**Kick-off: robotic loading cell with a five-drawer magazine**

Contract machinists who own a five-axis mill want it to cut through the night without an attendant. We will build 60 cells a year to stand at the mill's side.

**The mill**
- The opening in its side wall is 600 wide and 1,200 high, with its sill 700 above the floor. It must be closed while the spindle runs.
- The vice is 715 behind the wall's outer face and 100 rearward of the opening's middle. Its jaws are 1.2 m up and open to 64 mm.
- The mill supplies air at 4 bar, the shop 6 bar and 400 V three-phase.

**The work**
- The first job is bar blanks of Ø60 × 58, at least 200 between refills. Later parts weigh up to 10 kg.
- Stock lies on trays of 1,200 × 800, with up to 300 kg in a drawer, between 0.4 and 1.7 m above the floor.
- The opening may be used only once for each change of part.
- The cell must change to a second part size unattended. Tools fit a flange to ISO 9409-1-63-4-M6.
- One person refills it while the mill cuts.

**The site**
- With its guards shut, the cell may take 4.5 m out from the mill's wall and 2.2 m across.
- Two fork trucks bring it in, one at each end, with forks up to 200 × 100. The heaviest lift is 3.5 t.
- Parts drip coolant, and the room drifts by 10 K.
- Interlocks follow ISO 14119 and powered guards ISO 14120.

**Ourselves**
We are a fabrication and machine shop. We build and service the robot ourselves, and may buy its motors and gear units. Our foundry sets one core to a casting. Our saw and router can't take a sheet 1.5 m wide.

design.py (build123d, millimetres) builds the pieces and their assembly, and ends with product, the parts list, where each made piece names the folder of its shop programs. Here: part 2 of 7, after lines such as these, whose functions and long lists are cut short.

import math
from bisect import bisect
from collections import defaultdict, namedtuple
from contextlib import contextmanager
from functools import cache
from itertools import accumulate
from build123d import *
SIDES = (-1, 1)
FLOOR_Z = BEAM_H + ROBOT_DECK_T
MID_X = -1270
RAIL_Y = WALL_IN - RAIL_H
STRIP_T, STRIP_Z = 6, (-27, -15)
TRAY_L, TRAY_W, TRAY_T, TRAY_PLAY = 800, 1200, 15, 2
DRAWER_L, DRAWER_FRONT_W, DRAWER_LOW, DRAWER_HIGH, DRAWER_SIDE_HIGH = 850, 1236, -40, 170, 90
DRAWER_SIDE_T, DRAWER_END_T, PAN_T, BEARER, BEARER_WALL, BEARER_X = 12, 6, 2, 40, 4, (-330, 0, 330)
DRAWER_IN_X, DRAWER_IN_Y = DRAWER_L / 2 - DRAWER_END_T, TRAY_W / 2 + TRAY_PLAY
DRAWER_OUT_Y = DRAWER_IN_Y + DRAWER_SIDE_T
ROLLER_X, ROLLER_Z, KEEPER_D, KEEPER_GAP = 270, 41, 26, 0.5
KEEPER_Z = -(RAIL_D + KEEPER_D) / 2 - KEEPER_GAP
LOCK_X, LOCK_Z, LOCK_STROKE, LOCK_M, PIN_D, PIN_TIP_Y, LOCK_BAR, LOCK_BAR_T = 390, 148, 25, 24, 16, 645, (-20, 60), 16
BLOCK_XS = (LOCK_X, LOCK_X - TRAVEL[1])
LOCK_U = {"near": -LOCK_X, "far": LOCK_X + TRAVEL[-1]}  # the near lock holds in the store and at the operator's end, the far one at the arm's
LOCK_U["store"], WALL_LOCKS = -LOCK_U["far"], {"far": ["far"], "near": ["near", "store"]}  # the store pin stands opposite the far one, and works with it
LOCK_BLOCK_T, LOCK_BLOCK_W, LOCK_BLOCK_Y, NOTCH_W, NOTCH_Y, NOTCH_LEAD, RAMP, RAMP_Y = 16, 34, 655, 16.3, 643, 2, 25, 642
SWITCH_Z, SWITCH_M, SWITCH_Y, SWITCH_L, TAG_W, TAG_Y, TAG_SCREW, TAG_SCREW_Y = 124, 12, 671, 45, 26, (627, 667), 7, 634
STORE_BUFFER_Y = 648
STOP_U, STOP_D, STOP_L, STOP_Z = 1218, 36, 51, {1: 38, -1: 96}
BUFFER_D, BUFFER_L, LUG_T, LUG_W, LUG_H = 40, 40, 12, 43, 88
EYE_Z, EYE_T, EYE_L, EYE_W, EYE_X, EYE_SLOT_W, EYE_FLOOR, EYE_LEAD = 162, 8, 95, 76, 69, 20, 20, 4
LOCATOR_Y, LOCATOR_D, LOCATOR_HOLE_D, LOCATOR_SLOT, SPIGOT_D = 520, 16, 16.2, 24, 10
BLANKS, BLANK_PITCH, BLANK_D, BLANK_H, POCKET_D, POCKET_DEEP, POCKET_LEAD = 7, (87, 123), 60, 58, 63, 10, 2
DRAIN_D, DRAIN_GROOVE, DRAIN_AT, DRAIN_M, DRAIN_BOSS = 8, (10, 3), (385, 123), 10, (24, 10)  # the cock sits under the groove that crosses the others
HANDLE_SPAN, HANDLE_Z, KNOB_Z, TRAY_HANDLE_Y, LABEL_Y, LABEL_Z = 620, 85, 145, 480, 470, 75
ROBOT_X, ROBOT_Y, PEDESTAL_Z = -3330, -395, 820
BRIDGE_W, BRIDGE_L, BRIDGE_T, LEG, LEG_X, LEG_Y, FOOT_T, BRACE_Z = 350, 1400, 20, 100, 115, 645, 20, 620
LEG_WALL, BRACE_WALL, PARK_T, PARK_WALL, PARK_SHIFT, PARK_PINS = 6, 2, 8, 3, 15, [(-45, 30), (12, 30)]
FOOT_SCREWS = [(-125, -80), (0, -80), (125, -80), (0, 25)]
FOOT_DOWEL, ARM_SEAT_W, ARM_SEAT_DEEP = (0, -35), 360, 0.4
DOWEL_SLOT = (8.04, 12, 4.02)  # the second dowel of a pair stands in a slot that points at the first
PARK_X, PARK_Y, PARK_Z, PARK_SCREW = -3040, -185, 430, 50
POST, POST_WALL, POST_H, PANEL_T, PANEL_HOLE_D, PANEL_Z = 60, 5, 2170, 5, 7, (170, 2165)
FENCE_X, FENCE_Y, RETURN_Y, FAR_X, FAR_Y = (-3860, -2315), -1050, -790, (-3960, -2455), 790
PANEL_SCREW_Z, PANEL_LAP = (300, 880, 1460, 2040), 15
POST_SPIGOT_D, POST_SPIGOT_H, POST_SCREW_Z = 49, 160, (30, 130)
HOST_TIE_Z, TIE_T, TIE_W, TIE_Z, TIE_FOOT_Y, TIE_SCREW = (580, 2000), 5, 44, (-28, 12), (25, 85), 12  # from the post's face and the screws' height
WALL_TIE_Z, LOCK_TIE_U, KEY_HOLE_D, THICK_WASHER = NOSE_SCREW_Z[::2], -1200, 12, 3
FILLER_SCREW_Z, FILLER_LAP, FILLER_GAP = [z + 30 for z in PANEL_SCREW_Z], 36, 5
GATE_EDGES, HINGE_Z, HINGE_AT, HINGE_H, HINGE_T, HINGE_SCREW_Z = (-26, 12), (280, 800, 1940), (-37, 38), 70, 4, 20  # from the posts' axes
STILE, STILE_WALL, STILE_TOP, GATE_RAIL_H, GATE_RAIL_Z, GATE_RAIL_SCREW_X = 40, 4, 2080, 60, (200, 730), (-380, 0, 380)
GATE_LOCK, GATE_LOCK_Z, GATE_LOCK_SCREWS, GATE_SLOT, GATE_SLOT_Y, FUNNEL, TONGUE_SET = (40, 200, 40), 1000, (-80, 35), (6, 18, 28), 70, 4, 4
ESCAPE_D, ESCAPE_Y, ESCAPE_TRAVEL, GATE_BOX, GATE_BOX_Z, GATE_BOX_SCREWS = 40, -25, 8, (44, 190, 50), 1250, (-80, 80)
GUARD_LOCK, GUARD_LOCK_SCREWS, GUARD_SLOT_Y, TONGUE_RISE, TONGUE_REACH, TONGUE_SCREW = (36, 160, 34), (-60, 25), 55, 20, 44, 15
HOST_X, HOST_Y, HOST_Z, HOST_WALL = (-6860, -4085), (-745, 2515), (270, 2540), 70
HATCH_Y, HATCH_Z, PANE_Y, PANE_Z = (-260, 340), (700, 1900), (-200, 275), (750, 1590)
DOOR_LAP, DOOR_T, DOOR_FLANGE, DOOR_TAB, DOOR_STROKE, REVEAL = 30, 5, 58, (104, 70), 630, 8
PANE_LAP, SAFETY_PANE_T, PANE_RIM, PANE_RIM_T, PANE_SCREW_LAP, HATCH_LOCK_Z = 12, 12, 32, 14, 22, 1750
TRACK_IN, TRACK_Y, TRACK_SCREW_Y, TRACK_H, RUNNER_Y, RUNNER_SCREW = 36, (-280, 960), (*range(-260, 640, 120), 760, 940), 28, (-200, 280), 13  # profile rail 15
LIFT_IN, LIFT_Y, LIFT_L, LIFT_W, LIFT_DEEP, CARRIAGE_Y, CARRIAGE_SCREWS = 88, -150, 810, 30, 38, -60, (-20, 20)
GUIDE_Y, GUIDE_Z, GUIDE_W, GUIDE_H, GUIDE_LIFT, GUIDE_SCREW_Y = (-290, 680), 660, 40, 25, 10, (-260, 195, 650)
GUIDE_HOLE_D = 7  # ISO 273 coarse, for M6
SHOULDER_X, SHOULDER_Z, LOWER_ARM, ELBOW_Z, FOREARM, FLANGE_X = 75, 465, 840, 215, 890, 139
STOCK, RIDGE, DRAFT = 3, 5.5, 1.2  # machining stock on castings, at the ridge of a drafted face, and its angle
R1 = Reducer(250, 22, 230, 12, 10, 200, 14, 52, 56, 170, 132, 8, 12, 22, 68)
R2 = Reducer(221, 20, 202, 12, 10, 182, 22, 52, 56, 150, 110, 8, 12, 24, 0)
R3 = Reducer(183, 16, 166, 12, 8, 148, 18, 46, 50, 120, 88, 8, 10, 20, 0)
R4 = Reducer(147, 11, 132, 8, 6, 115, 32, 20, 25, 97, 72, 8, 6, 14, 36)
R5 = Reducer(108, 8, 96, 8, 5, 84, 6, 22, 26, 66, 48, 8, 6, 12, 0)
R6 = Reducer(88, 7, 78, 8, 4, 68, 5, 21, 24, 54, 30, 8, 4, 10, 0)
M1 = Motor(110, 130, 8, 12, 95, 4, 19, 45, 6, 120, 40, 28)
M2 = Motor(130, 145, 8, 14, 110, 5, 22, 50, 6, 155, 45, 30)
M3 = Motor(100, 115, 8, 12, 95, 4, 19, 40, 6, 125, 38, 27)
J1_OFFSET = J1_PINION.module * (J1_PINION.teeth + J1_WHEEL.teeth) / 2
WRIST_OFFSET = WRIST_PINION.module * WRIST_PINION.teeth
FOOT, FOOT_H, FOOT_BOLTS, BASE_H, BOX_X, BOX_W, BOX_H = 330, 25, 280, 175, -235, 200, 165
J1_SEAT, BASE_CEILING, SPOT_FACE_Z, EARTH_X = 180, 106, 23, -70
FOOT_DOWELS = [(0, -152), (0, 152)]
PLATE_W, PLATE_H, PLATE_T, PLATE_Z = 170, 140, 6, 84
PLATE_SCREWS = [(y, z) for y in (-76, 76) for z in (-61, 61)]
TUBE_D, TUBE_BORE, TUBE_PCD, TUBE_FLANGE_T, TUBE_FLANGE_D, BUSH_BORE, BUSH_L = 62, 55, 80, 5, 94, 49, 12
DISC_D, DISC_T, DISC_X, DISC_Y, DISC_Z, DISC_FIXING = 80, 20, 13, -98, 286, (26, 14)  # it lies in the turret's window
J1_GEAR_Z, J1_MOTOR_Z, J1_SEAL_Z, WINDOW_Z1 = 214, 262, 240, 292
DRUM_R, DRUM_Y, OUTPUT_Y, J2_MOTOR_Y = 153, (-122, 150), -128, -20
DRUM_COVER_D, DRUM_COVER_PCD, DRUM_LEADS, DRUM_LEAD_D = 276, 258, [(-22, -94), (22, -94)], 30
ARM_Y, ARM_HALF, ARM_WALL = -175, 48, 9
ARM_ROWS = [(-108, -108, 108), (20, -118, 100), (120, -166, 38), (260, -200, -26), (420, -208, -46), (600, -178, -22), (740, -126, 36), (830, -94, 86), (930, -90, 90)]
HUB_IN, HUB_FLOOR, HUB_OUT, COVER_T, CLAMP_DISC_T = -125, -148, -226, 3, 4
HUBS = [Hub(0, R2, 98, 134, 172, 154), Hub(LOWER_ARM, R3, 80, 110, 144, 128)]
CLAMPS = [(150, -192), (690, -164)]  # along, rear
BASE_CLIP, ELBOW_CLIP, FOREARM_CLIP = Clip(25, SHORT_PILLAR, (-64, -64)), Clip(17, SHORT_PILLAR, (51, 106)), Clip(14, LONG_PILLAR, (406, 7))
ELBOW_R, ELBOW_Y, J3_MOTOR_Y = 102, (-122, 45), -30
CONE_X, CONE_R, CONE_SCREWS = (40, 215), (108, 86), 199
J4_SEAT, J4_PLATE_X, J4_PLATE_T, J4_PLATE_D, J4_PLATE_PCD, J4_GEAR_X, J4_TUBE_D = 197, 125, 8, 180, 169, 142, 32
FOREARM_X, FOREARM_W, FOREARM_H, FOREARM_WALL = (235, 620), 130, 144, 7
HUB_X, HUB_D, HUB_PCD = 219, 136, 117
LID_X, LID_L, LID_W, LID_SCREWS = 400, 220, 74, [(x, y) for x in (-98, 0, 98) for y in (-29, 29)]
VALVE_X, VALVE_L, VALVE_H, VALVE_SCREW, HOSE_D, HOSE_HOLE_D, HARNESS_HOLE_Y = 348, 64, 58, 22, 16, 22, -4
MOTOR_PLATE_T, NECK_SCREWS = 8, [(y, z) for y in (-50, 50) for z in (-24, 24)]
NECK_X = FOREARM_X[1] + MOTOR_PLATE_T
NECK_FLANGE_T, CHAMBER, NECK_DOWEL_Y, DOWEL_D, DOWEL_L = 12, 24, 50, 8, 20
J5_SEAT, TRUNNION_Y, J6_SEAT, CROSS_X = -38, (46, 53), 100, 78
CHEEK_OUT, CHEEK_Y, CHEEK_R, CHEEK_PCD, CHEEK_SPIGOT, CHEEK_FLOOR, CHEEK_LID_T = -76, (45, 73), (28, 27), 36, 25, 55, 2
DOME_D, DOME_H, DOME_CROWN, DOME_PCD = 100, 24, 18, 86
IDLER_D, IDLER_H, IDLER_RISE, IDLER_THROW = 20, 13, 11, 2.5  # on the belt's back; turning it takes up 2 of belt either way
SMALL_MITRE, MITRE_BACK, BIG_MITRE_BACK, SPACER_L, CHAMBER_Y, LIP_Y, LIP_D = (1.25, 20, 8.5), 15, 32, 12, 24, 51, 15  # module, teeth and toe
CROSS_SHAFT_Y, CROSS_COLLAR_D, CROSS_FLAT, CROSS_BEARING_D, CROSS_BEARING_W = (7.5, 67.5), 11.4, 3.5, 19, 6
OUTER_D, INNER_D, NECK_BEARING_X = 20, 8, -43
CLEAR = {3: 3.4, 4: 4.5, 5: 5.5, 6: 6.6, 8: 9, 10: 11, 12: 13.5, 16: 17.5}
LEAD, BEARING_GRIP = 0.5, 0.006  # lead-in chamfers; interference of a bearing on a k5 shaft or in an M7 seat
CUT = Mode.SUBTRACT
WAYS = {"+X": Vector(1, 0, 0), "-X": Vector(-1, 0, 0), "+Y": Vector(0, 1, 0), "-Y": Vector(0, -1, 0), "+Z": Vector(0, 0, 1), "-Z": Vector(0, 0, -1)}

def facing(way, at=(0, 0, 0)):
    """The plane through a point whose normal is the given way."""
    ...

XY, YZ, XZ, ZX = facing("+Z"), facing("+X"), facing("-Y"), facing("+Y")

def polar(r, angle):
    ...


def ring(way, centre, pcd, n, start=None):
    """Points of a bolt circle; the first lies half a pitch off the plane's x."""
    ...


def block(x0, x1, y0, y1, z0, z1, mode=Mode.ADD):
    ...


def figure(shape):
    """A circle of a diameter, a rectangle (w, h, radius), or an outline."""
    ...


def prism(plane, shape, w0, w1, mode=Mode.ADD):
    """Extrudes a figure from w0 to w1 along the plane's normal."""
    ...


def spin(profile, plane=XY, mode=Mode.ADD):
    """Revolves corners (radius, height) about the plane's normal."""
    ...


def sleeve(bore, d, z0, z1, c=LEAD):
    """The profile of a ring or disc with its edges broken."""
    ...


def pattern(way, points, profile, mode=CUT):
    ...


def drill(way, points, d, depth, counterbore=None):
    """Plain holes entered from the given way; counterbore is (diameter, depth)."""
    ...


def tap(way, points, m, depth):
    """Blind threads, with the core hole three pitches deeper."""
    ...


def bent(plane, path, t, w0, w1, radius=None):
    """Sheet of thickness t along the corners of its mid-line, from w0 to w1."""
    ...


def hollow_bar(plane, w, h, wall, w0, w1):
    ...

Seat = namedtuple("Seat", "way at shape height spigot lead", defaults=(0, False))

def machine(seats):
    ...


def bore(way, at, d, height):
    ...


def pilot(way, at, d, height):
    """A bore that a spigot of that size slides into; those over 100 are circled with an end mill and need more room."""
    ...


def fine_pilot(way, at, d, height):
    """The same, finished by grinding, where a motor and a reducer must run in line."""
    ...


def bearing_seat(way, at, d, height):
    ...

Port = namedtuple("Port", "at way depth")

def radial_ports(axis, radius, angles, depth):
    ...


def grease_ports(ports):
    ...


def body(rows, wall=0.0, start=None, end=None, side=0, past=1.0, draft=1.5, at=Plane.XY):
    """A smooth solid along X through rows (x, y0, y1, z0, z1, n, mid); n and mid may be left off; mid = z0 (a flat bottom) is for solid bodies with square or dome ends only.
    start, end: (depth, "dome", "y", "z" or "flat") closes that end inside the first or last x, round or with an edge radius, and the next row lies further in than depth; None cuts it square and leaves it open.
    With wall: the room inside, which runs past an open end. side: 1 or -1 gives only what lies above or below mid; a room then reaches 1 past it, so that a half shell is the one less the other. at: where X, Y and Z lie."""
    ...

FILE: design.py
# Drawer: a weldment with a tray in it

def make_drawer_side():
    x = DRAWER_IN_X
    top = [(x, DRAWER_HIGH - 2), (x - 40, DRAWER_HIGH - 2, 8), (x - 120, DRAWER_SIDE_HIGH, 8)]
    with BuildPart() as side:
        prism(XY, [(-x, DRAWER_LOW - 5), (x, DRAWER_LOW - 5)] + top + [(-c[0], *c[1:]) for c in top[::-1]], 0, DRAWER_SIDE_T)
        drill("+Z", [(s * ROLLER_X, ROLLER_Z, DRAWER_SIDE_T) for s in SIDES], 12, DRAWER_SIDE_T)
        drill("+Z", [(0, KEEPER_Z, DRAWER_SIDE_T)], 10, DRAWER_SIDE_T)
    return side.part


def make_drawer_end():
    with BuildPart() as end:
        prism(facing("+Z", (0, (DRAWER_LOW - 5 + DRAWER_HIGH) / 2, 0)), (DRAWER_FRONT_W, DRAWER_HIGH - DRAWER_LOW + 5, 4), 0, DRAWER_END_T)
        drill("+Z", [(s * HANDLE_SPAN / 2, HANDLE_Z, DRAWER_END_T) for s in SIDES] + [(0, KNOB_Z, DRAWER_END_T)], 6, DRAWER_END_T)
    return end.part


def make_bearer():
    with BuildPart() as bearer:
        hollow_bar(XZ, BEARER, BEARER, BEARER_WALL, -DRAWER_IN_Y, DRAWER_IN_Y)
        drill("+Z", [(0, y, BEARER / 2) for y in (0, LOCATOR_Y)], SPIGOT_D, BEARER)
    return bearer.part


# Three slots point at the tray's middle, so that it stays there as the tray grows with heat: 10 K moves the farthest pocket 0.8
LOCATORS = [(x, 0 if x else LOCATOR_Y) for x in BEARER_X]
TRAY_SLOTS = [Seat("+Z", (x, y, 0), (*(LOCATOR_SLOT, LOCATOR_HOLE_D)[::1 if x else -1], LOCATOR_HOLE_D / 2), TRAY_T) for x, y in LOCATORS]
POCKETS = [((i - BLANKS // 2) * BLANK_PITCH[0], (k - BLANKS // 2) * BLANK_PITCH[1]) for i in range(BLANKS) for k in range(BLANKS)]
TRAY_SCREWS = [(x * HANDLE_SPAN / 2, y * TRAY_HANDLE_Y) for x in SIDES for y in SIDES]


def make_drip_pan():
    with BuildPart() as pan:  # seal-welded all round
        prism(XY, (2 * DRAWER_IN_X, 2 * DRAWER_IN_Y, 0), 0, PAN_T)
        drill("+Z", [(x, y, PAN_T) for x, y in LOCATORS], CLEAR[SPIGOT_D], PAN_T)
        drill("+Z", [(*DRAIN_AT, PAN_T)], DRAIN_D, PAN_T)
    return pan.part


def make_drain_boss():
    d, t = DRAIN_BOSS
    with BuildPart() as collar:  # it takes the cock's thread, for which the pan is too thin
        prism(XY, d, -t, 0)
        drill("+Z", [(0, 0, 0)], DRAIN_M, t)
    return collar.part


def make_tray():
    with BuildPart() as tray:
        prism(XY, (TRAY_L, TRAY_W, 20), 0, TRAY_T)
        r = POCKET_D / 2
        pattern("+Z", [(x, y, TRAY_T) for x, y in POCKETS], [(0, 0), (r + POCKET_LEAD, 0), (r, -POCKET_LEAD), (r, -POCKET_DEEP), (0, -POCKET_DEEP)])
        machine(TRAY_SLOTS)
        drill("+Z", [(x, y, TRAY_T) for x, y in TRAY_SCREWS], 6, TRAY_T)
        drill("+Z", [(x, y + r, TRAY_T) for x, y in POCKETS], DRAIN_D, TRAY_T)  # at the rim, where a blank can't cover it
        half, deep = DRAIN_GROOVE[0] / 2, DRAIN_GROOVE[1]
        for x in sorted({x for x, _ in POCKETS}):
            block(x - half, x + half, -TRAY_W / 2, TRAY_W / 2, 0, deep, CUT)
        block(-TRAY_L / 2, TRAY_L / 2, DRAIN_AT[1] - half, DRAIN_AT[1] + half, 0, deep, CUT)
    return tray.part


def make_locator():
    r, s, low = LOCATOR_D / 2, SPIGOT_D / 2 - 0.05, -PAN_T - BEARER
    with BuildPart() as pin:  # plug-welded under its bearer; thin sealant, run in round its shoulder after painting, closes the pan's hole
        spin([(0, low), (s - LEAD, low), (s, low + LEAD), (s, 0), (r, 0), (r, TRAY_T), (r - 3, TRAY_T + 7), (0, TRAY_T + 7)])
    return pin.part


def ramp_run(y):
    return (y - RAMP_Y) / math.tan(math.radians(RAMP))


def lock_flank(side, x=0):
    """One side of a notch at x, from the foot of its ramp to the notch's floor."""
    notch, crest = NOTCH_W / 2, NOTCH_W / 2 + NOTCH_LEAD + 4
    toe = crest + ramp_run(LOCK_BLOCK_Y)
    corners = [(toe, RAMP_Y - 8, 2), (toe, RAMP_Y), (crest, LOCK_BLOCK_Y), (notch + NOTCH_LEAD, LOCK_BLOCK_Y), (notch, LOCK_BLOCK_Y - NOTCH_LEAD), (notch, NOTCH_Y, 1)]
    return [(x + side * c[0], *c[1:]) for c in corners]


def make_lock_block():
    """A ramp on each side lifts a pin that is out. The notch's mouth throws the pin out again until the drawer is slow enough for it to drop in; it is open above and below, so that a rail may sag."""
    left, right = [[(side * LOCK_BLOCK_W / 2, DRAWER_OUT_Y), (side * LOCK_BLOCK_W / 2, DRAWER_OUT_Y + 10, 4), *lock_flank(side)] for side in SIDES]
    with BuildPart() as lock:
        prism(XY, right + left[::-1], -LOCK_BLOCK_T / 2, LOCK_BLOCK_T / 2)
        drill("+Z", [(side * TAG_SCREW, TAG_SCREW_Y, LOCK_BLOCK_T / 2) for side in SIDES], CLEAR[4], LOCK_BLOCK_T)
    return lock.part


STORE_SEAT = LOCK_U["far"] + PIN_D / 2 + BUFFER_L


def make_store_stop():
    """One on each side: their buffers meet the far pin and the store pin together, so the drawer stops square. Coming back from the arm's end, its ramp lifts the pin.
    The notch of the near one holds the drawer at the operator's end."""
    x, low, high = BLOCK_XS[1], STORE_BUFFER_Y - BUFFER_D / 2, STORE_BUFFER_Y + BUFFER_D / 2
    root, crest = x + LOCK_BLOCK_W / 2 + 10, STORE_SEAT + 12
    notch = [(root, DRAWER_OUT_Y), (root, DRAWER_OUT_Y + 12, 4), *lock_flank(1, x), *lock_flank(-1, x)[:2:-1]]
    seat = [(crest + ramp_run(high) - ramp_run(LOCK_BLOCK_Y), LOCK_BLOCK_Y), (crest, high), (STORE_SEAT, high), (STORE_SEAT, low), (2 - DRAWER_IN_X, low - 6, 2), (2 - DRAWER_IN_X, DRAWER_OUT_Y)]
    with BuildPart() as stop:
        prism(XY, notch + seat, -LOCK_BLOCK_T / 2, LOCK_BLOCK_T / 2)
        drill("+Z", [(x + side * TAG_SCREW, TAG_SCREW_Y, LOCK_BLOCK_T / 2) for side in SIDES], CLEAR[4], LOCK_BLOCK_T)
        tap("-X", [(STORE_SEAT, STORE_BUFFER_Y, 0)], 8, 26)
    return stop.part


def make_buffer_lug():
    low, high = -BUFFER_D / 2, LUG_H - BUFFER_D / 2
    with BuildPart() as lug:
        prism(XY, [(0, low), (LUG_W, low, 4), (LUG_W, -low, 10), (LUG_T, high, 4), (0, high)], -LUG_T / 2, LUG_T / 2)
        drill("+Z", [(RAIL_Y - DRAWER_OUT_Y, 0, LUG_T / 2)], CLEAR[8], LUG_T)
    return lug.part


def make_pull_eye():
    half = EYE_W / 2
    near, far = [[(EYE_X + side * (EYE_SLOT_W / 2 + EYE_LEAD), -half), (EYE_X + side * EYE_SLOT_W / 2, EYE_LEAD - half), (EYE_X + side * EYE_SLOT_W / 2, EYE_FLOOR, 3)] for side in SIDES]
    with BuildPart() as eye:  # open to one side, from which the arm slides a jaw in to pull or push the drawer; high up, so that the nozzle clears the deck
        prism(XY, [(0, -half), *near, *far[::-1], (EYE_L, -half, 4), (EYE_L, half, 10), (0, half)], -EYE_T, 0)
    return eye.part


def make_stop_pin():
    r, well = STOP_D / 2, STOP_L - 11
    with BuildPart() as pin:
        spin([(CLEAR[8] / 2, 0), (r - LEAD, 0), (r, LEAD), (r, STOP_L - 2), (r - 2, STOP_L), (7.5, STOP_L), (7.5, well), (CLEAR[8] / 2, well)])
    return pin.part


# Pedestal: a weldment

def make_leg():
    with BuildPart() as leg:
        hollow_bar(XY, LEG, LEG, LEG_WALL, 0, PEDESTAL_Z - BRIDGE_T - FLOOR_Z - FOOT_T)
    return leg.part


def make_bridge_beam():
    with BuildPart() as beam:
        hollow_bar(XZ, LEG, 60, LEG_WALL, LEG / 2 - LEG_Y, LEG_Y - LEG / 2)
    return beam.part


def make_leg_brace():
    with BuildPart() as brace:
        hollow_bar(YZ, 40, 20, BRACE_WALL, LEG / 2 - LEG_X, LEG_X - LEG / 2)
    return brace.part


FOOT_SLOT = Seat("-Z", (*FOOT_DOWEL, FOOT_T), DOWEL_SLOT, FOOT_T)


def foot_plate():
    with BuildPart() as foot:
        prism(facing("+Z", (0, -22, 0)), (BRIDGE_W - 20, 164, 10), 0, FOOT_T)
        drill("+Z", [(x, y, FOOT_T) for x, y in FOOT_SCREWS], CLEAR[12], FOOT_T)
    return foot.part


def make_pedestal_foot():
    with BuildPart() as foot:  # the one under the arm
        add(foot_plate())
        drill("+Z", [(*FOOT_DOWEL, FOOT_T)], DOWEL_D, FOOT_T)
    return foot.part


def make_slotted_foot():
    with BuildPart() as foot:  # the two dowels may stand 2 nearer or further apart than drawn
        add(foot_plate())
        machine([FOOT_SLOT])
    return foot.part


FOOT_HOLES = [(x * FOOT_BOLTS / 2, y * FOOT_BOLTS / 2) for x in SIDES for y in SIDES]


ARM_SEAT = Seat("+Z", (0, ROBOT_Y, -ARM_SEAT_DEEP), (BRIDGE_W + 40, ARM_SEAT_W, 10), ARM_SEAT_DEEP)


def bridge_blank():
    with BuildPart() as plate:
        prism(XY, (BRIDGE_W, BRIDGE_L + 10, 12), -BRIDGE_T, 0)
    return plate.part


def make_bridge_plate():
    with BuildPart() as plate:  # the arm's seat is ground flat after welding
        add(bridge_blank())
        machine([ARM_SEAT])
        drill("+Z", [(x, ROBOT_Y + y, 0) for x, y in FOOT_DOWELS], DOWEL_D, BRIDGE_T)
        drill("+Z", [(x, ROBOT_Y + y, 0) for x, y in FOOT_HOLES], 16, BRIDGE_T)
        drill("+Z", [(0, BRIDGE_L / 2 - 150 + y, 0) for y in (-30, 30)], 6, BRIDGE_T)  # air unit
    return plate.part


def make_park_plate():
    with BuildPart() as plate:
        prism(XY, (80, 2 * PARK_SCREW + 30, 8), 0, PARK_T)
        drill("+Z", [(0, side * PARK_SCREW, PARK_T) for side in SIDES], CLEAR[8], PARK_T)
    return plate.part


def make_park_post():
    with BuildPart() as post:
        hollow_bar(XY, 50, 50, PARK_WALL, 0, PARK_Z - FLOOR_Z - 2 * PARK_T)
    return post.part


def make_park_shelf():
    with BuildPart() as shelf:  # shorter on one side, for the nozzle and the air fitting
        prism(XY, [(-30, -60, 5), (30, -60, 5), (30, 26, 5), (-30, 26, 5)], 0, PARK_T)
        drill("+Z", [(z - PARK_SHIFT, y, PARK_T) for y, z in PARK_PINS], DOWEL_D, PARK_T)
    return shelf.part


# Fence

def on_post(way, spots, out=0):
    """Points on a post's face, or that far out from it; a spot is (across, height)."""
    return [WAYS[way] * (POST / 2 + out) + (Vector(0, across, z) if way[1] == "X" else Vector(across, 0, z)) for across, z in spots]


def post_holes(way, spots, d):
    drill(way, on_post(way, spots), d, POST_WALL)


def stacked(heights):
    return [(0, z) for z in heights]


def post_tube(way):
    """way: the face that has the set screws."""
    hollow_bar(XY, POST, POST, POST_WALL, 0, POST_H)
    post_holes(way, stacked(POST_SCREW_Z), 8)


HOST_TIE_SCREWS = [(side * TIE_SCREW, z) for z in HOST_TIE_Z for side in SIDES]
HINGE_SCREWS = [z + side * HINGE_SCREW_Z for z in HINGE_Z for side in SIDES]
RETURN_TIES, LOCK_TIES = stacked(WALL_TIE_Z), [(MID_X + LOCK_TIE_U - FAR_X[1], z) for z in WALL_TIE_Z]

def make_fence_post():
    with BuildPart() as post:
        post_tube("-Y")
        post_holes("+Y", stacked(PANEL_SCREW_Z), 5)
        post_holes("+X", stacked(FILLER_SCREW_Z), 5)
    return post.part


def make_left_return_post():
    with BuildPart() as post:
        post_tube("+X")
        post_holes("-X", stacked(FILLER_SCREW_Z), 5)
        post_holes("+Y", stacked(FILLER_SCREW_Z), 5)
        post_holes("+Y", HOST_TIE_SCREWS, 6)
    return post.part


def make_right_return_post():
    with BuildPart() as post:
        post_tube("-X")
        post_holes("+X", stacked(PANEL_SCREW_Z), 5)
        post_holes("+Y", RETURN_TIES, CLEAR[6])
        post_holes("-Y", RETURN_TIES, KEY_HOLE_D)  # the screw and its key go in here
    return post.part


def make_gate_post():
    with BuildPart() as post:  # it takes the hinges
        post_tube("-Y")
        post_holes("-X", stacked(HINGE_SCREWS), 5)
        post_holes("-Y", stacked(FILLER_SCREW_Z), 5)
        post_holes("-Y", HOST_TIE_SCREWS, 6)
    return post.part


def make_lock_post():
    with BuildPart() as post:  # the lock sits on its face inside the fence, the gate's buttons on the one outside
        post_tube("+Y")
        post_holes("-X", stacked(GATE_LOCK_Z + z for z in GATE_LOCK_SCREWS), 5)
        post_holes("+X", stacked(GATE_BOX_Z + z for z in GATE_BOX_SCREWS), 5)
        post_holes("-Y", LOCK_TIES, CLEAR[6])
        post_holes("+Y", LOCK_TIES, KEY_HOLE_D)
    return post.part


HOST_REACH = {"near": FENCE_X[0] - HOST_X[1], "far": FAR_X[0] - HOST_X[1]}
TIE_FOOT_SCREWS = [sum(TIE_FOOT_Y) / 2 + side * 1.5 * TIE_SCREW for side in SIDES]


def host_tie(reach):
    """A level web with a flange on the post and one on the host's wall."""
    (low, top), (y0, y1), half, start = TIE_Z, TIE_FOOT_Y, TIE_T / 2, 3 * TIE_T
    with BuildPart() as tie:
        bent(YZ, [(half, top), (half, low + half), (start, low + half)], TIE_T, -TIE_W / 2, TIE_W / 2)
        bent(XZ, [(half - reach, top), (half - reach, low + half), (start - reach, low + half)], TIE_T, -y1, -y0)
        prism(XY, [(TIE_W / 2, start), (TIE_W / 2, 3 * start), (2 * start - reach, y1), (start - reach, y1), (start - reach, y0), (-TIE_W / 2, start)], low, low + TIE_T)
        drill("+Y", [(side * TIE_SCREW, TIE_T, 0) for side in SIDES], CLEAR[6], TIE_T)
        drill("+X", [(TIE_T - reach, y, 0) for y in TIE_FOOT_SCREWS], CLEAR[8], TIE_T)  # wide, for the host's stand on its feet
    return tie.part


def make_near_tie():
    return host_tie(HOST_REACH["near"])


def make_far_tie():
    return host_tie(HOST_REACH["far"])


def filler(end, spots):
    """A pane from a post toward the host, notched for the ties; x = 0 on the post's axis."""
    deep, half = -TIE_W / 2 - 6, 6 - TIE_Z[0]
    notches = [c for z in HOST_TIE_Z for c in ((PANEL_LAP, z - half), (deep, z - half, 5), (deep, z + half, 5), (PANEL_LAP, z + half))]
    with BuildPart() as pane:
        prism(XY, [(end, PANEL_Z[0], 5), (PANEL_LAP, PANEL_Z[0], 5), *notches, (PANEL_LAP, PANEL_Z[1], 5), (end, PANEL_Z[1], 5)], 0, PANEL_T)
        drill("+Z", [(x, z, PANEL_T) for x in spots for z in FILLER_SCREW_Z], PANEL_HOLE_D, PANEL_T)
    return pane.part


def make_near_filler():
    return filler(-HOST_REACH["near"] - FILLER_LAP, (0, -HOST_REACH["near"] - FILLER_LAP / 2))


def make_far_filler():
    return filler(FILLER_GAP - HOST_REACH["far"], (0,))


def make_post_spigot():
    with BuildPart() as spigot:  # it is screwed down on an M16 stud that is bonded into the floor
        spin(sleeve(0, POST_SPIGOT_D, 0, POST_SPIGOT_H, 2))
        tap("-Z", [(0, 0, 0)], 16, 32)
        drill("+X", [(POST_SPIGOT_D / 2, 0, POST_SPIGOT_H - 15)], 12, POST_SPIGOT_D)  # for the bar that tightens it
    return spigot.part


GATE_SPAN = FAR_X[1] - FAR_X[0]
GATE_PANE_Y = POST / 2 + STRIP_T
STILE_X, STILE_Y = [x + (STILE - POST) / 2 for x in (0, GATE_SPAN)], GATE_PANE_Y + PANEL_T + STILE / 2
TONGUE_AT = (GATE_SPAN - POST / 2, STILE_Y, GATE_LOCK_Z + GATE_SLOT_Y)


def make_gate_stile():
    with BuildPart() as stile:  # one takes the hinges, the other the tongue
        hollow_bar(XY, STILE, STILE, STILE_WALL, PANEL_Z[0], STILE_TOP)
        drill("-Y", [(0, -STILE / 2, z) for z in PANEL_SCREW_Z], 5, STILE_WALL)
        drill("-X", [(-STILE / 2, 0, z) for z in HINGE_SCREWS + [TONGUE_AT[2] + side * (TONGUE_SCREW + TONGUE_SET) for side in SIDES]], 5, STILE_WALL)
    return stile.part


def make_gate_rail():
    with BuildPart() as rail:
        hollow_bar(YZ, STILE, GATE_RAIL_H, STILE_WALL, (STILE - GATE_SPAN) / 2, (GATE_SPAN - STILE) / 2)
        drill("-Y", [(x, -STILE / 2, 0) for x in GATE_RAIL_SCREW_X], 5, STILE_WALL)
    return rail.part


def fence_panel(span, rises, corner):
    with BuildPart() as panel:
        prism(facing("+Z", (0, sum(PANEL_Z) / 2, 0)), (span + 2 * PANEL_LAP, PANEL_Z[1] - PANEL_Z[0], corner), 0, PANEL_T)
        drill("+Z", [(side * span / 2, z + rise, PANEL_T) for z in PANEL_SCREW_Z for side, rise in zip(SIDES, rises)], PANEL_HOLE_D, PANEL_T)
    return panel.part


def make_front_panel():
    return fence_panel(FENCE_X[1] - FENCE_X[0], (0, 30), 0)


GATE_SCREWS = [(x, z) for x in STILE_X for z in PANEL_SCREW_Z] + [(sum(STILE_X) / 2 + x, z) for x in GATE_RAIL_SCREW_X for z in GATE_RAIL_Z]


def make_far_panel():
    with BuildPart() as panel:  # the gate's pane; x = 0 on the hinge post's axis
        block(GATE_EDGES[0], GATE_SPAN + GATE_EDGES[1], *PANEL_Z, 0, PANEL_T)
        drill("+Z", [(x, z, PANEL_T) for x, z in GATE_SCREWS], PANEL_HOLE_D, PANEL_T)
        prism(facing("+Z", (TONGUE_AT[0] - TONGUE_RISE, TONGUE_AT[2], 0)), (10, 32, 5), 0, PANEL_T, CUT)  # for the tongue
    return panel.part


def make_left_return_panel():
    return fence_panel(RETURN_Y - FENCE_Y, (30, 30), 5)


def make_right_return_panel():
    return fence_panel(RETURN_Y - FENCE_Y, (0, 0), 5)


# Side hatch; x = 0 on the door's outer face

def window(plane, grow, w0, w1, mode=Mode.ADD):
    (y0, y1), (z0, z1) = PANE_Y, PANE_Z
    prism(plane, [(y0 - grow, z0 - grow, 6), (y1 + grow, z0 - grow, 6), (y1 + grow, z1 + grow, 6), (y0 - grow, z1 + grow, 6)], w0, w1, mode)


DOOR_TOP = HATCH_Z[1] + DOOR_LAP
(PANE_Y0, PANE_Y1), (PANE_Z0, PANE_Z1) = [(low - PANE_SCREW_LAP, high + PANE_SCREW_LAP) for low, high in (PANE_Y, PANE_Z)]
PANE_SCREWS = [(PANE_Y0 + (PANE_Y1 - PANE_Y0) * i / 3, PANE_Z0 + (PANE_Z1 - PANE_Z0) * k / 4) for i in range(4) for k in range(5) if i % 3 == 0 or k % 4 == 0]
RUNNER_SCREWS = [(x * RUNNER_SCREW, y * RUNNER_SCREW) for x in SIDES for y in SIDES]
POCKET_Y = HATCH_Y[0] - 2 * DOOR_LAP
DOOR_TONGUE = (-DOOR_T, POCKET_Y + TONGUE_REACH, HATCH_LOCK_Z - GUARD_SLOT_Y)


def make_hatch_door():
    half, (reach, tab) = DOOR_T / 2, DOOR_TAB
    with BuildPart() as door:  # it hangs by its flange from two runners, and the cylinder draws it by the tab
        bent(XZ, [(-DOOR_FLANGE, DOOR_TOP - half), (-half, DOOR_TOP - half), (-half, HATCH_Z[0] - DOOR_LAP)], DOOR_T, -HATCH_Y[1] - DOOR_LAP, DOOR_LAP - HATCH_Y[0])
        block(-reach, -DOOR_FLANGE, CARRIAGE_Y - tab / 2, CARRIAGE_Y + tab / 2, DOOR_TOP - DOOR_T, DOOR_TOP)
        window(YZ, 0, -DOOR_T, 0, CUT)
        drill("+X", [(0, y, z) for y, z in PANE_SCREWS] + [(0, DOOR_TONGUE[1], DOOR_TONGUE[2] + side * TONGUE_SCREW) for side in SIDES], 5, DOOR_T)
        drill("+Z", [(x - TRACK_IN, middle + y, DOOR_TOP) for middle in RUNNER_Y for x, y in RUNNER_SCREWS], CLEAR[4], DOOR_T)
        drill("+Z", [(-LIFT_IN, CARRIAGE_Y + y, DOOR_TOP) for y in CARRIAGE_SCREWS], CLEAR[5], DOOR_T)
    return door.part


def make_hatch_pane():
    with BuildPart() as pane:
        window(YZ, PANE_LAP, -DOOR_T - SAFETY_PANE_T, -DOOR_T)
    return pane.part


def make_hatch_pane_frame():
    with BuildPart() as frame:
        window(YZ, PANE_RIM, -DOOR_T - PANE_RIM_T, -DOOR_T)
        window(YZ, PANE_LAP, -DOOR_T - SAFETY_PANE_T, -DOOR_T, CUT)
        window(YZ, 0, -DOOR_T - PANE_RIM_T, -DOOR_T, CUT)
        drill("+X", [(-DOOR_T, y, z) for y, z in PANE_SCREWS], PANEL_HOLE_D, PANE_RIM_T)
    return frame.part


def make_hatch_guide():
    with BuildPart() as guide:  # it keeps the door's foot to the wall, and stands on spacers so that chips wash out under it
        block(-GUIDE_W, 0, *GUIDE_Y, 0, GUIDE_H)
        drill("+Z", [(-GUIDE_W / 2, y, GUIDE_H) for y in GUIDE_SCREW_Y], GUIDE_HOLE_D, GUIDE_H)
    return guide.part


# Castings. Each is its skin less its core, which runs on into the prints; the seats are machined, and their joints closed with liquid gasket.
# The fillets that the pattern maker lays in the inside corners are left off

def drafted(low, z0, high, z1, x=0):
    """A ruled body between two rounded rectangles."""
    loft([(facing("+Z", (x, 0, z)) * figure(shape)).face() for shape, z in ((low, z0), (high, z1))], ruled=True)


def ridges(plane, pull, r, z0, z1):
    """Draft on the two ends along the plane's normal: each falls away from a ridge in the parting."""
    fall, across = r * math.tan(math.radians(DRAFT)), Plane(plane.origin, x_dir=WAYS[pull], z_dir=WAYS[pull].cross(plane.z_dir))
    prism(across, [(0, z0), (r, z0 + fall), (r, z1 - fall), (0, z1), (-r, z1 - fall), (-r, z0 + fall)], -r, r, Mode.INTERSECT)


def boss(flank, plane, pull):
    """A turned body whose axis lies in the parting."""
    (r0, z0), (r1, z1) = flank[0], flank[-1]
    with BuildPart(mode=Mode.PRIVATE) as turned:
        spin([(0, z0 - 1), (r0, z0 - 1), *flank[1:-1], (r1, z1 + 1), (0, z1 + 1)], plane)
        ridges(plane, pull, max(c[0] for c in flank) + 1, z0, z1)
    add(turned.part)


def casting(skin, core, seats):
    add(skin)
    add(core, mode=CUT)
    machine(seats)


def case_holes(way, at, r):
    return ring(way, at, r.pcd, r.n)


def output_holes(way, at, r):
    return ring(way, at, r.out_pcd, r.out_n)


def motor_holes(way, at, m):
    return ring(way, at, m.pcd, 4)


UPRIGHT = Plane((0, 0, 0), x_dir=(0, 0, 1), z_dir=(0, 1, 0))
J1_OUT = J1_SEAT - R1.out_z


@cache
def base_skin():
    with BuildPart() as skin:
        drafted((312, 312, 100), -STOCK, (298, 298, 140), BASE_H + STOCK)
        drafted((FOOT + 2, FOOT + 2, 26), -STOCK, (FOOT, FOOT, 25), FOOT_H + STOCK)
        drafted((190, BOX_W + 8, 16), -STOCK, (182, BOX_W, 16), BOX_H, BOX_X + 88)
    return skin.part


@cache
def base_core():
    with BuildPart() as core:
        drafted((276, 276, 88), -STOCK, (266, 266, 116), BASE_CEILING - STOCK)
        drafted((272, 272, 88), -45, (276, 276, 88), -STOCK)
        drafted((74, BOX_W - 22, 12), 12, (70, BOX_W - 28, 12), BOX_H - 13, BOX_X + 49)
        drafted((130, 120, 12), 14, (128, 118, 12), 92, BOX_X + 100)
        spin([(0, 90), (28, 90), (28, J1_OUT + 6), (122, J1_OUT + 6), (130, J1_OUT + 14), (131, BASE_H + STOCK), (129, BASE_H + 40), (0, BASE_H + 40)])
    return core.part


BASE_SEATS = [
    Seat("-Z", (-35, 0, 0), (440, 380, 10), 10),
    Seat("-Z", (FOOT / 2 + 11, 0, FOOT_H + 4), (26, FOOT, 11), FOOT_H + 8),  # locating face
    Seat("-Z", (0, 0, BASE_CEILING), 200, 8),
    Seat("-Z", (*FOOT_DOWELS[1], DOWEL_L / 2 + 2), DOWEL_SLOT, DOWEL_L / 2 + 2),
    Seat("+Z", (0, 0, BASE_H), 340, 10),
    Seat("+Z", (0, 0, J1_OUT + 3), R1.body + 6, 8),
    pilot("+Z", (0, 0, J1_OUT), R1.out, 3),
    Seat("+Z", (0, 0, BASE_CEILING - 1), TUBE_D + 0.1, 30),
    *[Seat("+Z", (x, y, SPOT_FACE_Z), 30, 8) for x, y in FOOT_HOLES],
    Seat("-X", (BOX_X, 0, PLATE_Z), (PLATE_W + 6, PLATE_H + 6, 11), 12),
    Seat("-X", (BOX_X + 18, 0, PLATE_Z), (PLATE_W - 34, PLATE_H - 24, 11), 18),
]


def make_arm_base():
    with BuildPart() as base:
        casting(base_skin(), base_core(), BASE_SEATS)
        drill("-Z", [(x, y, 0) for x, y in FOOT_HOLES], CLEAR[16], FOOT_H)
        drill("-Z", [(*FOOT_DOWELS[0], 0)], DOWEL_D, DOWEL_L / 2 + 2)
        drill("+Z", output_holes("+Z", (0, 0, J1_OUT), R1), CLEAR[R1.out_m], J1_OUT - BASE_CEILING)
        tap("-Z", ring("-Z", (0, 0, BASE_CEILING), TUBE_PCD, 4) + [(EARTH_X, 0, BASE_CEILING), (*BASE_CLIP.at, BASE_CEILING)], 5, 12)
        drill("-X", [(BOX_X, y, PLATE_Z + z) for y, z in PLATE_SCREWS], 5, 16)
    return base.part


J2_SEAT = OUTPUT_Y + R2.out_z
SHOULDER = facing("+Y", (SHOULDER_X, 0, SHOULDER_Z))


def shoulder(y):
    return SHOULDER_X, y, SHOULDER_Z


@cache
def turret_skin():
    near, far = DRUM_Y
    with BuildPart() as skin:
        boss([(146, J1_SEAT - RIDGE), (146, 216, 12), (113, 282)], XY, "+Y")
        add(body([(205, -70, 120, -112, 112, 3.2, 0), (300, -72, 158, -112, 112, 3.2, 0), (390, -56, 192, -112, 112, 3.2, 0), (440, -50, 196, -110, 110, 3.2, 0)], at=UPRIGHT))
        spin([(0, near - STOCK), (131, near - STOCK), (138, -96, 5), (DRUM_R - 4, -88, 6), (DRUM_R, 0), (DRUM_R - 5, far, 10), (0, far)], SHOULDER)
        boss([(68, J1_SEAT + 11), (74, J1_SEAT + 17, 6), (79, J1_MOTOR_Z + STOCK + 1)], facing("+Z", (-J1_OFFSET, 0, 0)), "+Y")
    return skin.part


@cache
def turret_core():
    with BuildPart() as core:
        add(body([(254, -52, 84, -80, 80, 3, 0), (300, -58, 128, -96, 96, 3, 0), (338, -54, 140, -98, 98, 3, 0)], at=UPRIGHT))
        prism(SHOULDER, 288, -52, 120, CUT)
        prism(facing("+Z", (62, 35, 0)), (80, 90, 20), 305, 352)
        spin([(0, 128), (96, 131), (96, J1_SEAT + R1.depth - 1), (104, J1_SEAT + R1.depth + 7), (104, J1_SEAL_Z - STOCK), (34, J1_SEAL_Z - STOCK), (34, 270), (0, 270)])
        spin([(0, -170), (107, -170), (109.5, J2_SEAT - STOCK), (87, J2_SEAT - STOCK), (87, -42), (23, -40), (23, J2_MOTOR_Y + STOCK), (96, J2_MOTOR_Y + STOCK), (100, -42, 8), (132, -42, 10), (136, 20), (134, 134, 4), (118, 135), (116, 200), (0, 200)], SHOULDER)
        spin([(0, J1_GEAR_Z - 4), (50, J1_GEAR_Z - 4), (50, J1_MOTOR_Z - 16), (44, J1_MOTOR_Z - 10), (44, J1_MOTOR_Z + 40), (0, J1_MOTOR_Z + 40)], facing("+Z", (-J1_OFFSET, 0, 0)))
        prism(facing("+Z", (-J1_OFFSET + 34, 0, 0)), (50, M1.side + 8, 4), J1_MOTOR_Z + STOCK, J1_MOTOR_Z + 40)
        prism(facing("+Z", (-J1_OFFSET + 54, 0, 0)), (10, M1.side + 8, 4), J1_MOTOR_Z - 2, J1_MOTOR_Z + 40)
    return core.part


J2_PILOTS = [fine_pilot("-Y", shoulder(J2_SEAT + R2.depth + 1), R2.body, R2.depth + 1), fine_pilot("+Y", shoulder(J2_MOTOR_Y - 6), M2.pilot - 0.02, 6)]
TURRET_PORTS = radial_ports(XY.offset(J1_GEAR_Z - 6), 146, (90, 270), 46) + radial_ports(facing("-Y", shoulder(J2_SEAT + R2.depth + 1)), 150.5, (-30, 150), 67)
TURRET_SEATS = [
    Seat("-Z", (0, 0, J1_SEAT), 300, 10),
    pilot("-Z", (0, 0, J1_SEAT + R1.depth + 6), R1.body, R1.depth + 6),
    Seat("-Z", (0, 0, J1_SEAL_Z), 100, 6),
    bore("-Z", (0, 0, J1_SEAL_Z + 9), 80, 9),
    Seat("+Z", (-J1_OFFSET - 4, 0, J1_MOTOR_Z), (M1.side - 2, M1.side + 6, 5.5), 30),
    bore("+Z", (-J1_OFFSET, 0, J1_MOTOR_Z - 16), M1.pilot, 16),
    Seat("-Y", shoulder(DRUM_Y[0]), 290, 8),
    Seat("-Y", shoulder(J2_SEAT), R2.flange + 5, 52),
    J2_PILOTS[0],
    Seat("-Y", (DISC_X / 2, -80, WINDOW_Z1), (84 + DISC_X, 52, 26), 60),
    Seat("-Y", (DISC_X, DISC_Y, DISC_Z - 6), (DISC_D + 4, 70, 26), 40),
    Seat("+Y", shoulder(J2_MOTOR_Y), 186, 6),
    J2_PILOTS[1],
    bore("+Y", shoulder(J2_MOTOR_Y - 15), 55, 9),
]


def make_turret():
    with BuildPart() as turret:
        casting(turret_skin(), turret_core(), TURRET_SEATS)
        tap("-Z", case_holes("-Z", (0, 0, J1_SEAT), R1), R1.m, 16)
        tap("+Z", motor_holes("+Z", (-J1_OFFSET, 0, J1_MOTOR_Z), M1), M1.m, 15)
        tap("-Y", case_holes("-Y", shoulder(J2_SEAT), R2), R2.m, 18)
        tap("+Y", motor_holes("+Y", shoulder(J2_MOTOR_Y), M2), M2.m, 13)
        tap("+Y", ring("+Y", shoulder(DRUM_Y[1]), DRUM_COVER_PCD, 4), 5, 10)
        tap("-Y", [(DISC_X + side * DISC_FIXING[1], DISC_Y, DISC_Z - DISC_FIXING[0]) for side in SIDES], 5, 10)
        grease_ports(TURRET_PORTS)
    return turret.part


def arm_body(wall):
    rows = [(*r, -ARM_HALF, ARM_HALF, 4, 0) for r in ARM_ROWS]
    return body(rows, wall, start=(-ARM_ROWS[0][0], "z"), end=(ARM_ROWS[-1][0] - LOWER_ARM, "z"), at=Plane((0, ARM_Y, 0), x_dir=(0, 0, 1), z_dir=(0, 1, 0)))


@cache
def lower_arm_skin():
    with BuildPart() as skin:
        add(arm_body(0))
        for h in HUBS:
            spin([(0, HUB_OUT - STOCK), (h.cover / 2 + 1, HUB_OUT - STOCK), (h.cover / 2 + 3, ARM_Y - 10), (h.pad + 2, ARM_Y), (h.pad, HUB_IN + STOCK), (0, HUB_IN + STOCK)], facing("+Y", (0, 0, h.z)))
        for z, x in CLAMPS:
            boss([(17, -STOCK), (24, 36)], facing("+X", (x, ARM_Y, z)), "+Y")
    return skin.part


@cache
def lower_arm_core():
    with BuildPart() as core:
        add(arm_body(ARM_WALL))
        for h in HUBS:
            hub, r = facing("+Y", (0, 0, h.z)), h.opening / 2
            spin([(0, HUB_FLOOR - STOCK), (r + 8, HUB_FLOOR - STOCK), (r + 22, HUB_IN), (0, HUB_IN)], hub, CUT)
            spin([(0, HUB_OUT), (r + 26, HUB_OUT), (r + 15, HUB_OUT + 19), (0, HUB_OUT + 19)], hub, CUT)
            spin([(0, HUB_OUT - 45), (r - 2, HUB_OUT - 45), (r, HUB_OUT), (r, ARM_Y), (0, ARM_Y)], hub)
        for z, x in CLAMPS:
            spin([(0, 0), (20, 0), (12, 30), (0, 30)], facing("+X", (x, ARM_Y, z)), CUT)
    return core.part


LOWER_ARM_SEATS = [s for h in HUBS for s in (
    Seat("+Y", (0, HUB_IN, h.z), 2 * h.pad + 10, 6),
    pilot("+Y", (0, OUTPUT_Y, h.z), h.reducer.out, HUB_IN - OUTPUT_Y),
    Seat("-Y", (0, HUB_OUT, h.z), h.cover + 12, 6),
    Seat("-Y", (0, HUB_FLOOR, h.z), h.opening - 2, 6))] + [Seat("-X", (x, ARM_Y, z), 44, 6) for z, x in CLAMPS]


def make_lower_arm():
    with BuildPart() as arm:
        casting(lower_arm_skin(), lower_arm_core(), LOWER_ARM_SEATS)
        for h in HUBS:
            drill("+Y", output_holes("+Y", (0, OUTPUT_Y, h.z), h.reducer), CLEAR[h.reducer.out_m], OUTPUT_Y - HUB_FLOOR)
            tap("-Y", ring("-Y", (0, HUB_OUT, h.z), h.pcd, 4), 5, 10)
        tap("-X", [(x, ARM_Y, z) for z, x in CLAMPS], 8, 15)
    return arm.part


J3_SEAT = OUTPUT_Y + R3.out_z
J4_AXIS = facing("+X", (0, 0, ELBOW_Z))
J4_OUT = J4_SEAT + R4.out_z


def on_j4(x):
    return x, 0, ELBOW_Z


@cache
def elbow_skin():
    near, far = ELBOW_Y
    with BuildPart() as skin:
        spin([(0, near - STOCK), (ELBOW_R - 3, near - STOCK), (ELBOW_R + 1, 0), (ELBOW_R - 1, far, 8), (0, far)], ZX)
        boss([(CONE_R[0], CONE_X[0] - RIDGE), (CONE_R[0], 62, 5), (CONE_R[0] - 4, 68, 5), (100, 138, 60), (CONE_R[1], CONE_X[1] + STOCK + 1)], J4_AXIS, "+Y")
        add(body([(10, -10, 86, -40, 40, 3, 0), (70, 14, 122, -42, 42, 3, 0), (130, 50, 166, -52, 52, 3, 0), (175, 66, 180, -58, 58, 3, 0)], at=UPRIGHT))
    return skin.part


@cache
def elbow_core():
    with BuildPart() as core:
        spin([(0, -165), (88, -165), (90, ELBOW_Y[0] - STOCK), (89, J3_SEAT - STOCK), (70, J3_SEAT - STOCK), (70, -52), (20, -50), (20, J3_MOTOR_Y + STOCK), (86, J3_MOTOR_Y + STOCK, 6), (89, 10), (88, 90), (0, 90)], ZX)
        spin([(0, -12), (92, -9), (92, J4_PLATE_X - 14), (86, J4_PLATE_X - 10), (86, J4_PLATE_X + J4_PLATE_T - STOCK), (79, J4_PLATE_X + J4_PLATE_T - STOCK), (79, 162), (54, 172), (54, J4_SEAT + STOCK), (71, J4_SEAT + STOCK), (71, 260), (0, 262)], J4_AXIS)
        add(body([(20, 0, 72, -26, 28, 3, 0), (70, 30, 105, -26, 28, 3, 0), (106, 56, 130, -26, 30, 3, 0)], end=(14, "flat"), at=UPRIGHT))
    return core.part


J3_PILOT = fine_pilot("-Y", (0, J3_SEAT + R3.depth + 1, 0), R3.body, R3.depth + 1)
ELBOW_PORTS = radial_ports(facing("-Y", (0, J3_SEAT + R3.depth + 4, 0)), ELBOW_R - 1, (0, 180), 36) + radial_ports(facing("+X", on_j4(J4_GEAR_X + 4)), 98, (0, 180), 22)
ELBOW_SEATS = [
    Seat("-Y", (0, ELBOW_Y[0], 0), 2 * ELBOW_R + 6, 6),
    Seat("-Y", (0, J3_SEAT, 0), R3.flange + 3, 46),
    J3_PILOT,
    Seat("+Y", (0, J3_MOTOR_Y, 0), 146, 6),
    bore("+Y", (0, J3_MOTOR_Y - 5, 0), M3.pilot, 5),
    bore("+Y", (0, J3_MOTOR_Y - 14, 0), 47, 9),
    Seat("+Y", (*ELBOW_CLIP.at, ELBOW_Z), 14, 4),
    Seat("+X", on_j4(CONE_X[1]), 184, 8),
    Seat("+X", on_j4(J4_SEAT), R4.flange + 3, 20),
    pilot("+X", on_j4(J4_SEAT - 34), R4.body, 34),
    Seat("-X", on_j4(CONE_X[0]), 2 * CONE_R[0] + 6, 8),
    Seat("-X", on_j4(J4_PLATE_X + J4_PLATE_T), J4_PLATE_D, 26),
]


def make_elbow():
    with BuildPart() as elbow:
        casting(elbow_skin(), elbow_core(), ELBOW_SEATS)
        tap("-Y", case_holes("-Y", (0, J3_SEAT, 0), R3), R3.m, 16)
        tap("+Y", motor_holes("+Y", (0, J3_MOTOR_Y, 0), M3), M3.m, 12)
        tap("+X", case_holes("+X", on_j4(J4_SEAT), R4), R4.m, 12)
        tap("-X", ring("-X", on_j4(J4_PLATE_X + J4_PLATE_T), J4_PLATE_PCD, 4), 4, 10)
        tap("-X", ring("-X", on_j4(CONE_X[0]), CONE_SCREWS, 4), 5, 10)
        drill("+Y", [(*ELBOW_CLIP.at, ELBOW_Z)], 5, 16)
        grease_ports(ELBOW_PORTS)
    return elbow.part


LID_Z = FOREARM_H / 2 - 2


@cache
def forearm_skin():
    w, h, (x0, x1) = FOREARM_W / 2, FOREARM_H / 2, FOREARM_X
    with BuildPart() as skin:
        add(body([(x0 - RIDGE, -69, 69, -69, 69, 2.3, 0), (x0 + 25, -68, 68, -71, 71, 3, 0), (x0 + 70, -w, w, -h, h, 4.5, 0), (x1 - 40, -w, w, -h, h, 4.5, 0), (x1 + RIDGE, -w, w, -h, h, 4.5, 0)]))
        ridges(YZ, "+Z", h + 8, x0 - STOCK - 1, x1 + STOCK + 1)
        drafted((LID_L + 14, LID_W + 16, 16), LID_Z - 12, (LID_L + 6, LID_W + 6, 12), LID_Z + STOCK, LID_X)
    return skin.part


@cache
def forearm_core():
    w, h, (x0, x1) = FOREARM_W / 2 - FOREARM_WALL, FOREARM_H / 2 - FOREARM_WALL, FOREARM_X
    with BuildPart() as core:
        add(body([(x0 - 50, -48, 48, -48, 48, 2, 0), (x0 + 18, -48, 48, -48, 48, 2, 0), (x0 + 45, -54, 54, -55, 55, 3, 0), (x0 + 80, -w, w, -h, h - 7, 4.5, 0), (x1 - 150, -w, w, -h, h - 6, 4.5, 0),
                  (x1 - 125, -w, w, -h, h, 5, 0), (x1 - 50, -w, w, -h, h, 5, 0), (x1 - 24, -41, 41, -h, h, 7, 0), (x1 + 50, -41, 41, -h, h, 7, 0)]))
    return core.part


FOREARM_SEATS = [
    Seat("-X", (FOREARM_X[0], 0, 0), 160, 6),
    pilot("-X", (FOREARM_X[0] + 5, 0, 0), 102, 5),
    Seat("+X", (FOREARM_X[1], 0, 0), (150, 160, 10), 6),
    Seat("+Z", (LID_X, 0, LID_Z), (LID_L + 30, LID_W + 40, 10), 6),
    Seat("+Z", (LID_X, 0, LID_Z - 24), (LID_L - 44, LID_W - 30, 11), 24),
    Seat("-Z", (VALVE_X, 0, -LID_Z + 10), HOSE_HOLE_D, 16),
]

def make_forearm():
    with BuildPart() as forearm:
        casting(forearm_skin(), forearm_core(), FOREARM_SEATS)
        tap("-X", ring("-X", (FOREARM_X[0], 0, 0), HUB_PCD, 8), 6, 14)
        tap("+X", [(FOREARM_X[1], y, z) for y, z in NECK_SCREWS], 6, 14)
        drill("+X", [(FOREARM_X[1], side * NECK_DOWEL_Y, 0) for side in SIDES], DOWEL_D, 9)
        drill("+Z", [(LID_X + x, y, LID_Z) for x, y in LID_SCREWS], 4, 20)
    return forearm.part


WRIST = facing("+Y", (FOREARM, 0, 0))
NECK_ROWS = [(NECK_X + 6, -40, 40, -58, 58, 3, 0), (700, -42, 42, -56, 56, 2.6, 0), (745, -36, 36, -42, 42, 2.5, 0), (792, -26, 26, -20, 20, 3, 0), (872, -26, 26, -20, 20, 3, 0)]


def wrist(y):
    return FOREARM, y, 0


@cache
def neck_skin():
    with BuildPart() as skin:
        add(body(NECK_ROWS))
        boss([(64, NECK_X - STOCK - 1), (64, NECK_X + NECK_FLANGE_T + 4)], YZ, "+Z")
        boss([(54, J5_SEAT - STOCK - 1), (54, -26), (40, -23), (40, 28, 5), (17, 32), (17, TRUNNION_Y[1] + STOCK)], WRIST, "+Z")
        boss([(27, FOREARM + 20), (27, FOREARM + 46)], YZ, "+Z")
    return skin.part


@cache
def neck_core():
    with BuildPart() as core:
        spin([(0, NECK_X - 40), (13, NECK_X - 39.5), (13, FOREARM + 80), (0, FOREARM + 80.5)], YZ)
        add(body([(NECK_X + 42, -32, 32, -48, 48, 2.6, 0), (700, -33, 33, -47, 47, 2.6, 0), (745, -27, 27, -32, 32, 2.5, 0), (778, -17, 17, -15, 15, 2.5, 0)]))
        spin([(0, -80), (31, -79), (31, 20), (0, 21)], WRIST)
    return core.part


NECK_PORTS = radial_ports(YZ.offset(NECK_X + 8), 64, (90, 270), 12) + radial_ports(WRIST, 40, (90, 270), 8)
NECK_SEATS = [
    Seat("-X", (NECK_X, 0, 0), 140, 8),
    *[Seat("-X", (NECK_X + CHAMBER, 0, z), 42, CHAMBER) for z in (-WRIST_OFFSET, 0, WRIST_OFFSET)],
    bearing_seat("-X", (NECK_X + CHAMBER + 8, 0, 0), 32, 8),
    *[Seat(way, (NECK_X + NECK_FLANGE_T + 8, WAYS[way].Y * 44, 0), (16, 110, 6), 22) for way in ("-Y", "+Y")],
    Seat("-Y", wrist(J5_SEAT), 116, 8),
    pilot("-Y", wrist(J5_SEAT + R5.depth), R5.body, R5.depth),
    Seat("-Y", wrist(CHAMBER_Y), 68, 58),
    bearing_seat("-Y", wrist(LIP_Y), CROSS_BEARING_D, LIP_Y - CHAMBER_Y),  # the lip takes the mitre gear's thrust
    Seat("+X", (FOREARM + 43, 0, 0), 56, 12),
    bore("+X", (FOREARM + 20, 0, 0), 35, 23),
    bearing_seat("+X", (FOREARM + NECK_BEARING_X, 0, 0), 32, 16),
    Seat("+Y", wrist(TRUNNION_Y[1]), 40, 6),
    Seat("+Y", wrist(TRUNNION_Y[0]), 50, 8, spigot=25 + BEARING_GRIP),
    Seat("+Y", wrist(TRUNNION_Y[0] - 6), 50, 6, spigot=28.8),
]


def make_neck():
    with BuildPart() as neck:
        casting(neck_skin(), neck_core(), NECK_SEATS)
        drill("-X", [(NECK_X, y, z) for y, z in NECK_SCREWS], CLEAR[6], NECK_FLANGE_T)
        drill("-X", [(NECK_X, side * NECK_DOWEL_Y, 0) for side in SIDES], DOWEL_D, NECK_FLANGE_T)
        drill("-Y", case_holes("-Y", wrist(J5_SEAT), R5), R5.m, 14)
        drill("+Y", [wrist(TRUNNION_Y[1])], LIP_D, TRUNNION_Y[1] - LIP_Y)
        grease_ports(NECK_PORTS)
    return neck.part


J5_OUT = J5_SEAT - R5.out_z
CROSS = facing("+Y", (CROSS_X + 2, 0, 0))


@cache
def wrist_skin():
    with BuildPart() as skin:
        boss([(51, CHEEK_OUT - STOCK - 1), (66, -66, 10), (66, -41)], ZX, "+Z")
        boss([(19, 56.5), (25, 63), (46, 90), (46, J6_SEAT + STOCK + 1)], YZ, "+Z")
        boss([(14, -73), (23.5, -64, 8), (23.5, LIP_Y + STOCK)], CROSS, "+Z")
        boss([(29, -74), (36, -62), (36, -47)], facing("+Y", (56, 0, 0)), "+Z")
    return skin.part


@cache
def wrist_core():
    with BuildPart() as core:
        spin([(0, J5_OUT + 6), (52, J5_OUT + 7), (52, 20), (0, 22)], ZX)
    return core.part


WRIST_PORTS = [Port(Vector(76, 0, side * 35), Vector(-7, 0, side * 9).normalized(), 23) for side in SIDES]
WRIST_SEATS = [
    Seat("+Y", (0, J5_OUT + 3, 0), R5.flange + 4, 24),
    pilot("+Y", (0, J5_OUT, 0), R5.out, 3),
    Seat("+Y", (CROSS_X, LIP_Y, 0), 64, 6),
    Seat("+Y", (CROSS_X, CHEEK_Y[0], 0), 64, LIP_Y - CHEEK_Y[0], spigot=CHEEK_SPIGOT - 0.06),
    bearing_seat("+Y", (CROSS_X, MITRE_BACK + SPACER_L, 0), CROSS_BEARING_D, LIP_Y - MITRE_BACK - SPACER_L),
    Seat("-Y", (0, CHEEK_OUT, 0), 124, 6),
    Seat("+X", (J6_SEAT, 0, 0), 104, 12),
    pilot("+X", (J6_SEAT - R6.depth, 0, 0), R6.body, R6.depth),
    Seat("+X", (CROSS_X - MITRE_BACK, 0, 0), 40, 34),
]


def make_wrist_body():
    with BuildPart() as wrist_body:
        casting(wrist_skin(), wrist_core(), WRIST_SEATS)
        drill("+Y", output_holes("+Y", (0, J5_OUT, 0), R5), CLEAR[R5.out_m], J5_OUT - CHEEK_OUT)
        tap("-Y", ring("-Y", (0, CHEEK_OUT, 0), DOME_PCD, 4), 4, 8)
        tap("+X", case_holes("+X", (J6_SEAT, 0, 0), R6), R6.m, 7)
        tap("+Y", ring("+Y", (CROSS_X, CHEEK_Y[0], 0), CHEEK_PCD, 4), 4, 10)
        drill("+Y", [(CROSS_X, LIP_Y, 0)], LIP_D, LIP_Y - MITRE_BACK + 3)
        grease_ports(WRIST_PORTS)
    return wrist_body.part


# Covers and plates of the arm

def cheek_outline():
    with BuildSketch(mode=Mode.PRIVATE) as drawn:
        lean = math.degrees(math.asin((CHEEK_R[0] - CHEEK_R[1]) / CROSS_X))
        (a, b), (c, d) = polar(CHEEK_R[0], 90 - lean), polar(CHEEK_R[1], 90 - lean)
        with BuildLine():
            ThreePointArc((a, b), (-CHEEK_R[0], 0), (a, -b))
            Line((a, -b), (CROSS_X + c, -d))
            ThreePointArc((CROSS_X + c, -d), (CROSS_X + CHEEK_R[1], 0), (CROSS_X + c, d))
            Line((CROSS_X + c, d), (a, b))
        make_face()
    return drawn.sketch


CHEEK_H = CHEEK_Y[1] - CHEEK_Y[0]
IDLER_SCREW = (CROSS_X / 2 + IDLER_THROW, IDLER_RISE)
